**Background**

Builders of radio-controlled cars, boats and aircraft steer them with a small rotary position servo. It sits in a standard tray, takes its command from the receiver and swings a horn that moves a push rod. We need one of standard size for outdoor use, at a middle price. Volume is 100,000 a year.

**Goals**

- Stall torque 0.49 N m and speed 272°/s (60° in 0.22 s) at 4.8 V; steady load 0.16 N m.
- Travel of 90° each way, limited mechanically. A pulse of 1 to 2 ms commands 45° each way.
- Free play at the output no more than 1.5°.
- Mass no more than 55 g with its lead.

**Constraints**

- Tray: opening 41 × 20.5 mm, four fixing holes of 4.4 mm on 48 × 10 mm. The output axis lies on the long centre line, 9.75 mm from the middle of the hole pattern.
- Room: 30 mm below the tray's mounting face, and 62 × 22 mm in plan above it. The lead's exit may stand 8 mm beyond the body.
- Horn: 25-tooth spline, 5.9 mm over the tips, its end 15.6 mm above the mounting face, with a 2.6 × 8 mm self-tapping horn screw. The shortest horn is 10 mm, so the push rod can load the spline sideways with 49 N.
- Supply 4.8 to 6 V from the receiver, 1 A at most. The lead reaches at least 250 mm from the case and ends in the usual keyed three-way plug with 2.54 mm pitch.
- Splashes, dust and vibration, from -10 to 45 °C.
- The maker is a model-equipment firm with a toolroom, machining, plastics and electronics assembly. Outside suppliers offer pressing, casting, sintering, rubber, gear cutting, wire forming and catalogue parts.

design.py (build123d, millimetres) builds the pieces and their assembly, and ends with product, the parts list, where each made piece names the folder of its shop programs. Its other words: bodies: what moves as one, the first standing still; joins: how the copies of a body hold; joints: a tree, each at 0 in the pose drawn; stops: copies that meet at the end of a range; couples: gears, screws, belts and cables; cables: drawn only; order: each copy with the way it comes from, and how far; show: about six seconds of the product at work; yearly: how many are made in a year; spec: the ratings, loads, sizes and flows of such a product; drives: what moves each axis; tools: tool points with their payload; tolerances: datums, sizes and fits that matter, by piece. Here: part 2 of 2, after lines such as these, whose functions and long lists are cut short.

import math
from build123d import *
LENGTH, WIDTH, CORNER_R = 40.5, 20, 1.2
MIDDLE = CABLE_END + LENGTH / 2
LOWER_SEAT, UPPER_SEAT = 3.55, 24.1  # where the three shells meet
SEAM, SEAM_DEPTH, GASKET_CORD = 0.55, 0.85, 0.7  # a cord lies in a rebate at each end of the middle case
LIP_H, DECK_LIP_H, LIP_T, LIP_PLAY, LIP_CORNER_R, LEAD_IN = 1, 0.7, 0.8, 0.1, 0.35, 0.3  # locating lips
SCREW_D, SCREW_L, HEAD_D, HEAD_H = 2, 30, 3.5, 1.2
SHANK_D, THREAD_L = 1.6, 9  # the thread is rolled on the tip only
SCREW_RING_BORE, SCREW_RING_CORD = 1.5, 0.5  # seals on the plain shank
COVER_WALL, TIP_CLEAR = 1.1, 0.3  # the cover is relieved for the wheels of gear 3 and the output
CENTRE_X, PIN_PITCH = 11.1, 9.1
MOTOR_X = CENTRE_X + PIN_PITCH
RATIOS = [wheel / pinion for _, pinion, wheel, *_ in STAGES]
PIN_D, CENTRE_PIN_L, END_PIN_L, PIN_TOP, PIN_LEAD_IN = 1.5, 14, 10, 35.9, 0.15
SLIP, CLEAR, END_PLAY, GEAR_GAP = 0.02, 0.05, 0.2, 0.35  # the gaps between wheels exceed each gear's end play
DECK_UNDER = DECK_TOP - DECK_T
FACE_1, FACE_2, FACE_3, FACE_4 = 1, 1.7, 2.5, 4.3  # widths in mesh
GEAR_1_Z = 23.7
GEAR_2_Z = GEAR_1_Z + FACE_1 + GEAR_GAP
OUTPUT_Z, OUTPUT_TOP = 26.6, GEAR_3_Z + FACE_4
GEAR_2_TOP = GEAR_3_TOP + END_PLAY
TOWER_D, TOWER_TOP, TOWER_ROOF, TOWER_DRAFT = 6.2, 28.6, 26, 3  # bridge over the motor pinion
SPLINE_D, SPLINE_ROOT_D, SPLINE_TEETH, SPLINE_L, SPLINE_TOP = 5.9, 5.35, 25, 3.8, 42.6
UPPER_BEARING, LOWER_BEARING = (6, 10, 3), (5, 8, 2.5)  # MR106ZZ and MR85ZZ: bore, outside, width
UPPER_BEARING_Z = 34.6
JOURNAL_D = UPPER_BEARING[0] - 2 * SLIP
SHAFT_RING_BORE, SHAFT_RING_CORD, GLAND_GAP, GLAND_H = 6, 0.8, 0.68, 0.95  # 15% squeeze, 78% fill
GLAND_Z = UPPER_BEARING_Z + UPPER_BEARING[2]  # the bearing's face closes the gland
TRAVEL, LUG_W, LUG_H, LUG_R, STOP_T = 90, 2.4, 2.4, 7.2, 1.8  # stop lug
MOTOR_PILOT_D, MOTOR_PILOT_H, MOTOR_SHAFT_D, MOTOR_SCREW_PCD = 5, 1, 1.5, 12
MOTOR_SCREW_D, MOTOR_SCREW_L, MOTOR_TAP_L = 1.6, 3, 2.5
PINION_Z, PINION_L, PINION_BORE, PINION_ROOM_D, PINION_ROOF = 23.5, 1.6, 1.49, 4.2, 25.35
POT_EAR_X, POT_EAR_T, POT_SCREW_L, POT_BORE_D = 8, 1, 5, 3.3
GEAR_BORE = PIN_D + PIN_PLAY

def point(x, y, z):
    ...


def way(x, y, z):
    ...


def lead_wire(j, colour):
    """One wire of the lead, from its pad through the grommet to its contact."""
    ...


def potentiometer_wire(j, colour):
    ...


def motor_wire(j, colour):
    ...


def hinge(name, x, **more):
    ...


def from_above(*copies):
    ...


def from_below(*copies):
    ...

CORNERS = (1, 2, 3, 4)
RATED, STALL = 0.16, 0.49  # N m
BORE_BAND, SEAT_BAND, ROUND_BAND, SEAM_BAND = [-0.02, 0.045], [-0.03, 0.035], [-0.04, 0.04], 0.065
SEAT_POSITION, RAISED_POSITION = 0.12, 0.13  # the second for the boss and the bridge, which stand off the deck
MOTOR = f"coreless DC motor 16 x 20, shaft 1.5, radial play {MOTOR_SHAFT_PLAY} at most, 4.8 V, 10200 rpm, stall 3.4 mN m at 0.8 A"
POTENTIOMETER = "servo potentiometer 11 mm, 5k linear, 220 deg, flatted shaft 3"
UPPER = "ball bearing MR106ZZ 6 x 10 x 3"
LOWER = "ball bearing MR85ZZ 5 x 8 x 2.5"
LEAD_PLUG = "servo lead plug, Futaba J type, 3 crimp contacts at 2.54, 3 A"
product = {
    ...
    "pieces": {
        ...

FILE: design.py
        "Third gear": {"folder": "third_gear", "material": "PA6-GF30", "finish": "#ece8da plastic"},
        "Output gear": {"folder": "output_gear", "material": "PA6-GF30", "finish": "#ddd5bd plastic"},
        "Potentiometer driver": {"folder": "potentiometer_driver", "material": "acetal (POM)", "finish": "white plastic"},
        "Grommet": {"folder": "grommet", "material": "rubber NBR", "finish": "black rubber"},
        "Amplifier board": {"folder": "amplifier_board", "material": "FR4", "finish": "green plastic"},
        "Board pad": {"folder": "board_pad", "material": "foam", "finish": "dark grey foam"},
        "Motor can": {"bought": MOTOR, "material": "steel, nickel plated", "finish": "nickel", "grams": 17,
                      "threads": [{"male": False, "d": MOTOR_SCREW_D, "pitch": 0.35, "from": [0, j * MOTOR_SCREW_PCD / 2, 0], "to": [0, j * MOTOR_SCREW_PCD / 2, -MOTOR_TAP_L]} for j in (-1, 1)]},
        "Motor rotor": {"bought": MOTOR, "material": "stainless steel", "finish": "steel", "grams": 1.9},
        "Potentiometer body": {"bought": POTENTIOMETER, "material": "PBT", "finish": "dark grey plastic", "grams": 1.3},
        "Potentiometer shaft": {"bought": POTENTIOMETER, "material": "brass", "finish": "brass", "grams": 0.8},
        "Upper bearing inner ring": {"bought": UPPER, "material": "bearing steel", "finish": "ground steel", "grams": 0.25},
        "Upper bearing outer ring": {"bought": UPPER, "material": "bearing steel", "finish": "ground steel", "grams": 0.5},
        "Lower bearing inner ring": {"bought": LOWER, "material": "bearing steel", "finish": "ground steel", "grams": 0.13},
        "Lower bearing outer ring": {"bought": LOWER, "material": "bearing steel", "finish": "ground steel", "grams": 0.25},
        "Centre pin": {"bought": f"hardened dowel pin {PIN_D} m6 x {CENTRE_PIN_L}, steel, ISO 8734", "material": "hardened steel, 60 HRC", "finish": "ground steel", "grams": 0.19},
        "End pin": {"bought": f"hardened dowel pin {PIN_D} m6 x {END_PIN_L}, steel, ISO 8734", "material": "hardened steel, 60 HRC", "finish": "ground steel", "grams": 0.14},
        "Case screw": {"bought": f"tapping screw for plastics {SCREW_D} x {SCREW_L}, small pan head, cross recess, plain shank {SHANK_D}", "material": "steel, nickel plated", "finish": "nickel", "grams": 0.6,
                       "threads": [{"male": True, "d": SCREW_D, "pitch": -0.6, "from": [0, 0, THREAD_L - SCREW_L], "to": [0, 0, -SCREW_L]}]},
        "Motor screw, thread lock": {"bought": f"ISO7045 M{MOTOR_SCREW_D}x{MOTOR_SCREW_L}"},
        "Potentiometer screw": {"bought": f"TAPPING {SCREW_D}x{POT_SCREW_L}"},
        "Case gasket": {"bought": f"O-ring 35 x {GASKET_CORD}, NBR 70", "material": "rubber NBR", "finish": "black rubber", "grams": 0.05},
        "Screw O-ring": {"bought": f"ORING {SCREW_RING_BORE}x{SCREW_RING_CORD}"},
        "Shaft O-ring": {"bought": f"ORING {SHAFT_RING_BORE}x{SHAFT_RING_CORD}"},
        "Plug housing": {"bought": LEAD_PLUG, "material": "PA6", "finish": "black plastic", "grams": 0.25},
        "Plug contact": {"bought": LEAD_PLUG, "material": "phosphor bronze", "finish": "gold", "grams": 0.08},
    },
    "bodies": {
        "case": ["Middle case-1"],
        "output": ["Output gear-1", "Upper bearing inner ring-1", "Lower bearing outer ring-1", "Potentiometer driver-1", "Potentiometer shaft-1"],
        "third gear": ["Third gear-1"],
        "second gear": ["Second gear-1"],
        "first gear": ["First gear-1"],
        "rotor": ["Motor rotor-1", "Motor pinion-1"],
    },
    "joins": [
        # The shaft is 0.005 to 0.01 under size, so 0.005 tight at most, which the brass springs back from; retaining compound secures it.
        ["Motor pinion-1", "Motor rotor-1", "press"],
        ["Centre pin-1", "Middle case-1", "press"],
        ["End pin-1", "Middle case-1", "press"],
        # On crush ribs; the deck and the cover also trap these axially, as they do the two gear pins.
        ["Upper bearing outer ring-1", "Gear cover-1", "press"],
        ["Upper bearing inner ring-1", "Output gear-1", "press"],
        ["Lower bearing outer ring-1", "Output gear-1", "press"],
        ["Lower bearing inner ring-1", "Middle case-1", "press"],
        ["Potentiometer driver-1", "Output gear-1", "press"],
        ["Board pad-1", "Amplifier board-1", "glue"],  # self-adhesive
    ],
    "joints": [
        hinge("output", 0, range=[-TRAVEL, TRAVEL]),
        hinge("third gear", CENTRE_X),
        hinge("second gear", MOTOR_X),
        hinge("first gear", CENTRE_X),
        hinge("rotor", MOTOR_X),
    ],
    "stops": [{"joint": "output", "at": end, "between": ["Output gear-1", "Gear cover-1"]} for end in (-TRAVEL, TRAVEL)],
    "couples": [
        {"follows": "third gear", "drive": "output", "ratio": -RATIOS[3], "between": ["Third gear-1", "Output gear-1"]},
        {"follows": "second gear", "drive": "third gear", "ratio": -RATIOS[2], "between": ["Second gear-1", "Third gear-1"]},
        {"follows": "first gear", "drive": "second gear", "ratio": -RATIOS[1], "between": ["First gear-1", "Second gear-1"]},
        {"follows": "rotor", "drive": "first gear", "ratio": -RATIOS[0], "between": ["Motor pinion-1", "First gear-1"]},
    ],
    # 225 : 1 at 65%: 3.4 mN m gives 0.49 N m (5 kg cm) at stall, and 10200 rpm gives 60 degrees in 0.22 s.
    # At stall the roots, notch included, carry up to 94 MPa in the glass-filled gears (about 115 when damp) and 38 in the
    # acetal one (about 65); a third of that at the rated load. Backlash and bore play let the output rock 1 degree.
    "drives": [{"joint": "output", "by": ["Motor can-1", "Motor rotor-1"], "rated": RATED, "peak": STALL, "speed": 272, "brake": False}],
    "tools": [{"on": "Output gear-1", "at": point(0, 0, SPLINE_TOP), "payload_kg": 1.6}],
    # Supply: 4.8 to 6 V from the receiver, 1 A at most, on the red and black wires to J1; the white wire brings the pulse.
    # Motor: bridge Q1 to Q4 on that supply, by two wires from J3.
    # 3.3 V, 5 mA from U2: controller U1 and the potentiometer, whose three wires end at J2.
    # U1's firmware times the pulse (1 to 2 ms for 45 degrees each way), closes the loop, gives the bridge its dead time
    # and keeps the neutral that is taught at the final test. It reads the supply on R9 and R10 and chops the bridge
    # to 4.8 V at most, so that the stall torque stays 0.49 N m on 6 V
    # There is no brake and no stop button: without pulses the bridge is off.
    "cables": [
        *[lead_wire(j, colour) for j, colour in zip((-1, 0, 1), ("#e6dcc4", "#a81e28", "black"))],
        *[potentiometer_wire(j, colour) for j, colour in zip((-1, 0, 1), ("red", "yellow", "blue"))],
        *[motor_wire(j, colour) for j, colour in zip((-1, 1), ("orange", "brown"))],
    ],
    "order": [
        {"put": ["Middle case-1"]},
        {"put": ["First gear-1"], "path": [way(0, 0, UPPER_SEAT + DECK_LIP_H + 2 * CLEAR - GEAR_1_Z), way(0, -20, 0)]},
        from_above("Centre pin-1", "End pin-1"),
        {"group": "motor", "steps": [{"put": ["Motor can-1", "Motor rotor-1"]}, from_above("Motor pinion-1")]},
        from_below("@motor"),
        from_above("Motor screw, thread lock-1", "Motor screw, thread lock-2"),
        from_above("Second gear-1"),
        {"group": "output shaft", "steps": [
            {"put": ["Output gear-1"]},
            from_below("Potentiometer driver-1"),
            from_below("Lower bearing inner ring-1", "Lower bearing outer ring-1"),
        ]},
        from_above("@output shaft"),
        from_above("Third gear-1"),
        from_above("Case gasket-2"),
        {"group": "top", "steps": [
            {"put": ["Gear cover-1"]},
            from_below("Shaft O-ring-1"),
            from_below("Upper bearing inner ring-1", "Upper bearing outer ring-1"),  # pressed in by its outer ring
        ]},
        from_above("@top"),
        from_below("Potentiometer body-1", "Potentiometer shaft-1"),  # the driver centres it before its screw is tight
        from_below("Potentiometer screw-1"),
        from_below("Case gasket-1"),
        from_below("Amplifier board-1"),  # with all wires soldered on, the lead already through its grommet
        from_below("Grommet-1"),
        from_below("Board pad-1"),
        from_below("Bottom cover-1"),
        *[{"group": f"sealed screw {k}", "steps": [{"put": [f"Case screw-{k}"]}, {**from_above(f"Screw O-ring-{k}"), "travel": 35}]} for k in CORNERS],
        *[from_below(f"@sealed screw {k}") for k in CORNERS],
        {"put": ["Plug housing-1", "Plug contact-1", "Plug contact-2", "Plug contact-3"], "from": [0, 0, 1], "travel": 10},  # comes crimped to the lead
    ],
    "show": [
        {"move": {"output": 60}, "seconds": 1},
        {"move": {"output": -60}, "seconds": 1.5},
        {"move": {"output": TRAVEL}, "seconds": 1.5},
        {"move": {"output": -TRAVEL}, "seconds": 1.5},
        {"move": {"output": 0}, "seconds": 1},
    ],
    "spec": {
        "grams": 50,  # with the lead and the grease
        "volts": 4.8, "watts": 4, "use": "vehicle, outdoor", "celsius": [-10, 45],
        "loads": [{"joint": "output", "newton_metres": STALL}, {"on": "Output gear-1", "newtons": 49, "way": way(1, 0, 0), "at": point(0, 0, SPLINE_TOP - SPLINE_L / 2)}],
    },
    # The gears' centres, the bearing seats and the seal seats are tuned in the tool. Every mesh has one gear on the centre pin,
    # so its seat is the datum: each centre distance holds to 0.065, and the teeth still overlap with all play taken up.
    "tolerances": {
        "Middle case": {"datums": [[MIDDLE, WIDTH / 2 - COVER_WALL, UPPER_SEAT], [CENTRE_X, 0, DECK_UNDER + 0.5], [MOTOR_X, 0, TOWER_TOP - 1]], "features": [
            {"at": [CENTRE_X, 0, DECK_UNDER + 0.5], "size": SEAT_BAND},
            {"at": [0, 0, OUTPUT_Z + 1], "d": LOWER_BEARING[0] - 2 * SLIP, "size": ROUND_BAND, "position": RAISED_POSITION},
            {"at": [MOTOR_X, 0, TOWER_TOP - 1], "size": SEAT_BAND, "position": RAISED_POSITION},
            {"at": [MOTOR_X, 0, DECK_UNDER + 0.5], "size": ROUND_BAND, "position": SEAT_POSITION},
            *[{"at": [MIDDLE, WIDTH / 2 - SEAM_DEPTH / 2, z], "place": SEAM_BAND} for z in (LOWER_SEAT + SEAM, UPPER_SEAT - SEAM)],
        ]},
        "Gear cover": {"datums": [[MIDDLE, WIDTH / 2 - COVER_WALL / 2, UPPER_SEAT], [CENTRE_X, 0, PIN_TOP - 0.5], [0, 0, UPPER_BEARING_Z + 1.5]], "features": [
            {"at": [CENTRE_X, 0, PIN_TOP - 0.5], "size": SEAT_BAND},
            {"at": [0, 0, UPPER_BEARING_Z + 1.5], "size": [-0.05, 0.05], "position": SEAT_POSITION},
            {"at": [0, 0, GLAND_Z + GLAND_H / 2], "size": [-0.05, 0.05]},
            {"at": [MOTOR_X, 0, PIN_TOP - 0.5], "size": SEAT_BAND, "position": SEAT_POSITION},
        ]},
        "Output gear": {"features": [{"at": [0, 0, GLAND_Z + GLAND_H / 2 - OUTPUT_Z], "d": JOURNAL_D, "size": ROUND_BAND}]},
        **{gear: {"features": [{"at": [0, 0, z], "d": GEAR_BORE, "size": BORE_BAND}]}
           for gear, z in (("First gear", FACE_1), ("Second gear", GEAR_2_TOP - GEAR_2_Z - 1), ("Third gear", FACE_3))},
        "Motor pinion": {"features": [{"at": [0, 0, PINION_L / 2], "size": "H6"}]},
    },
}
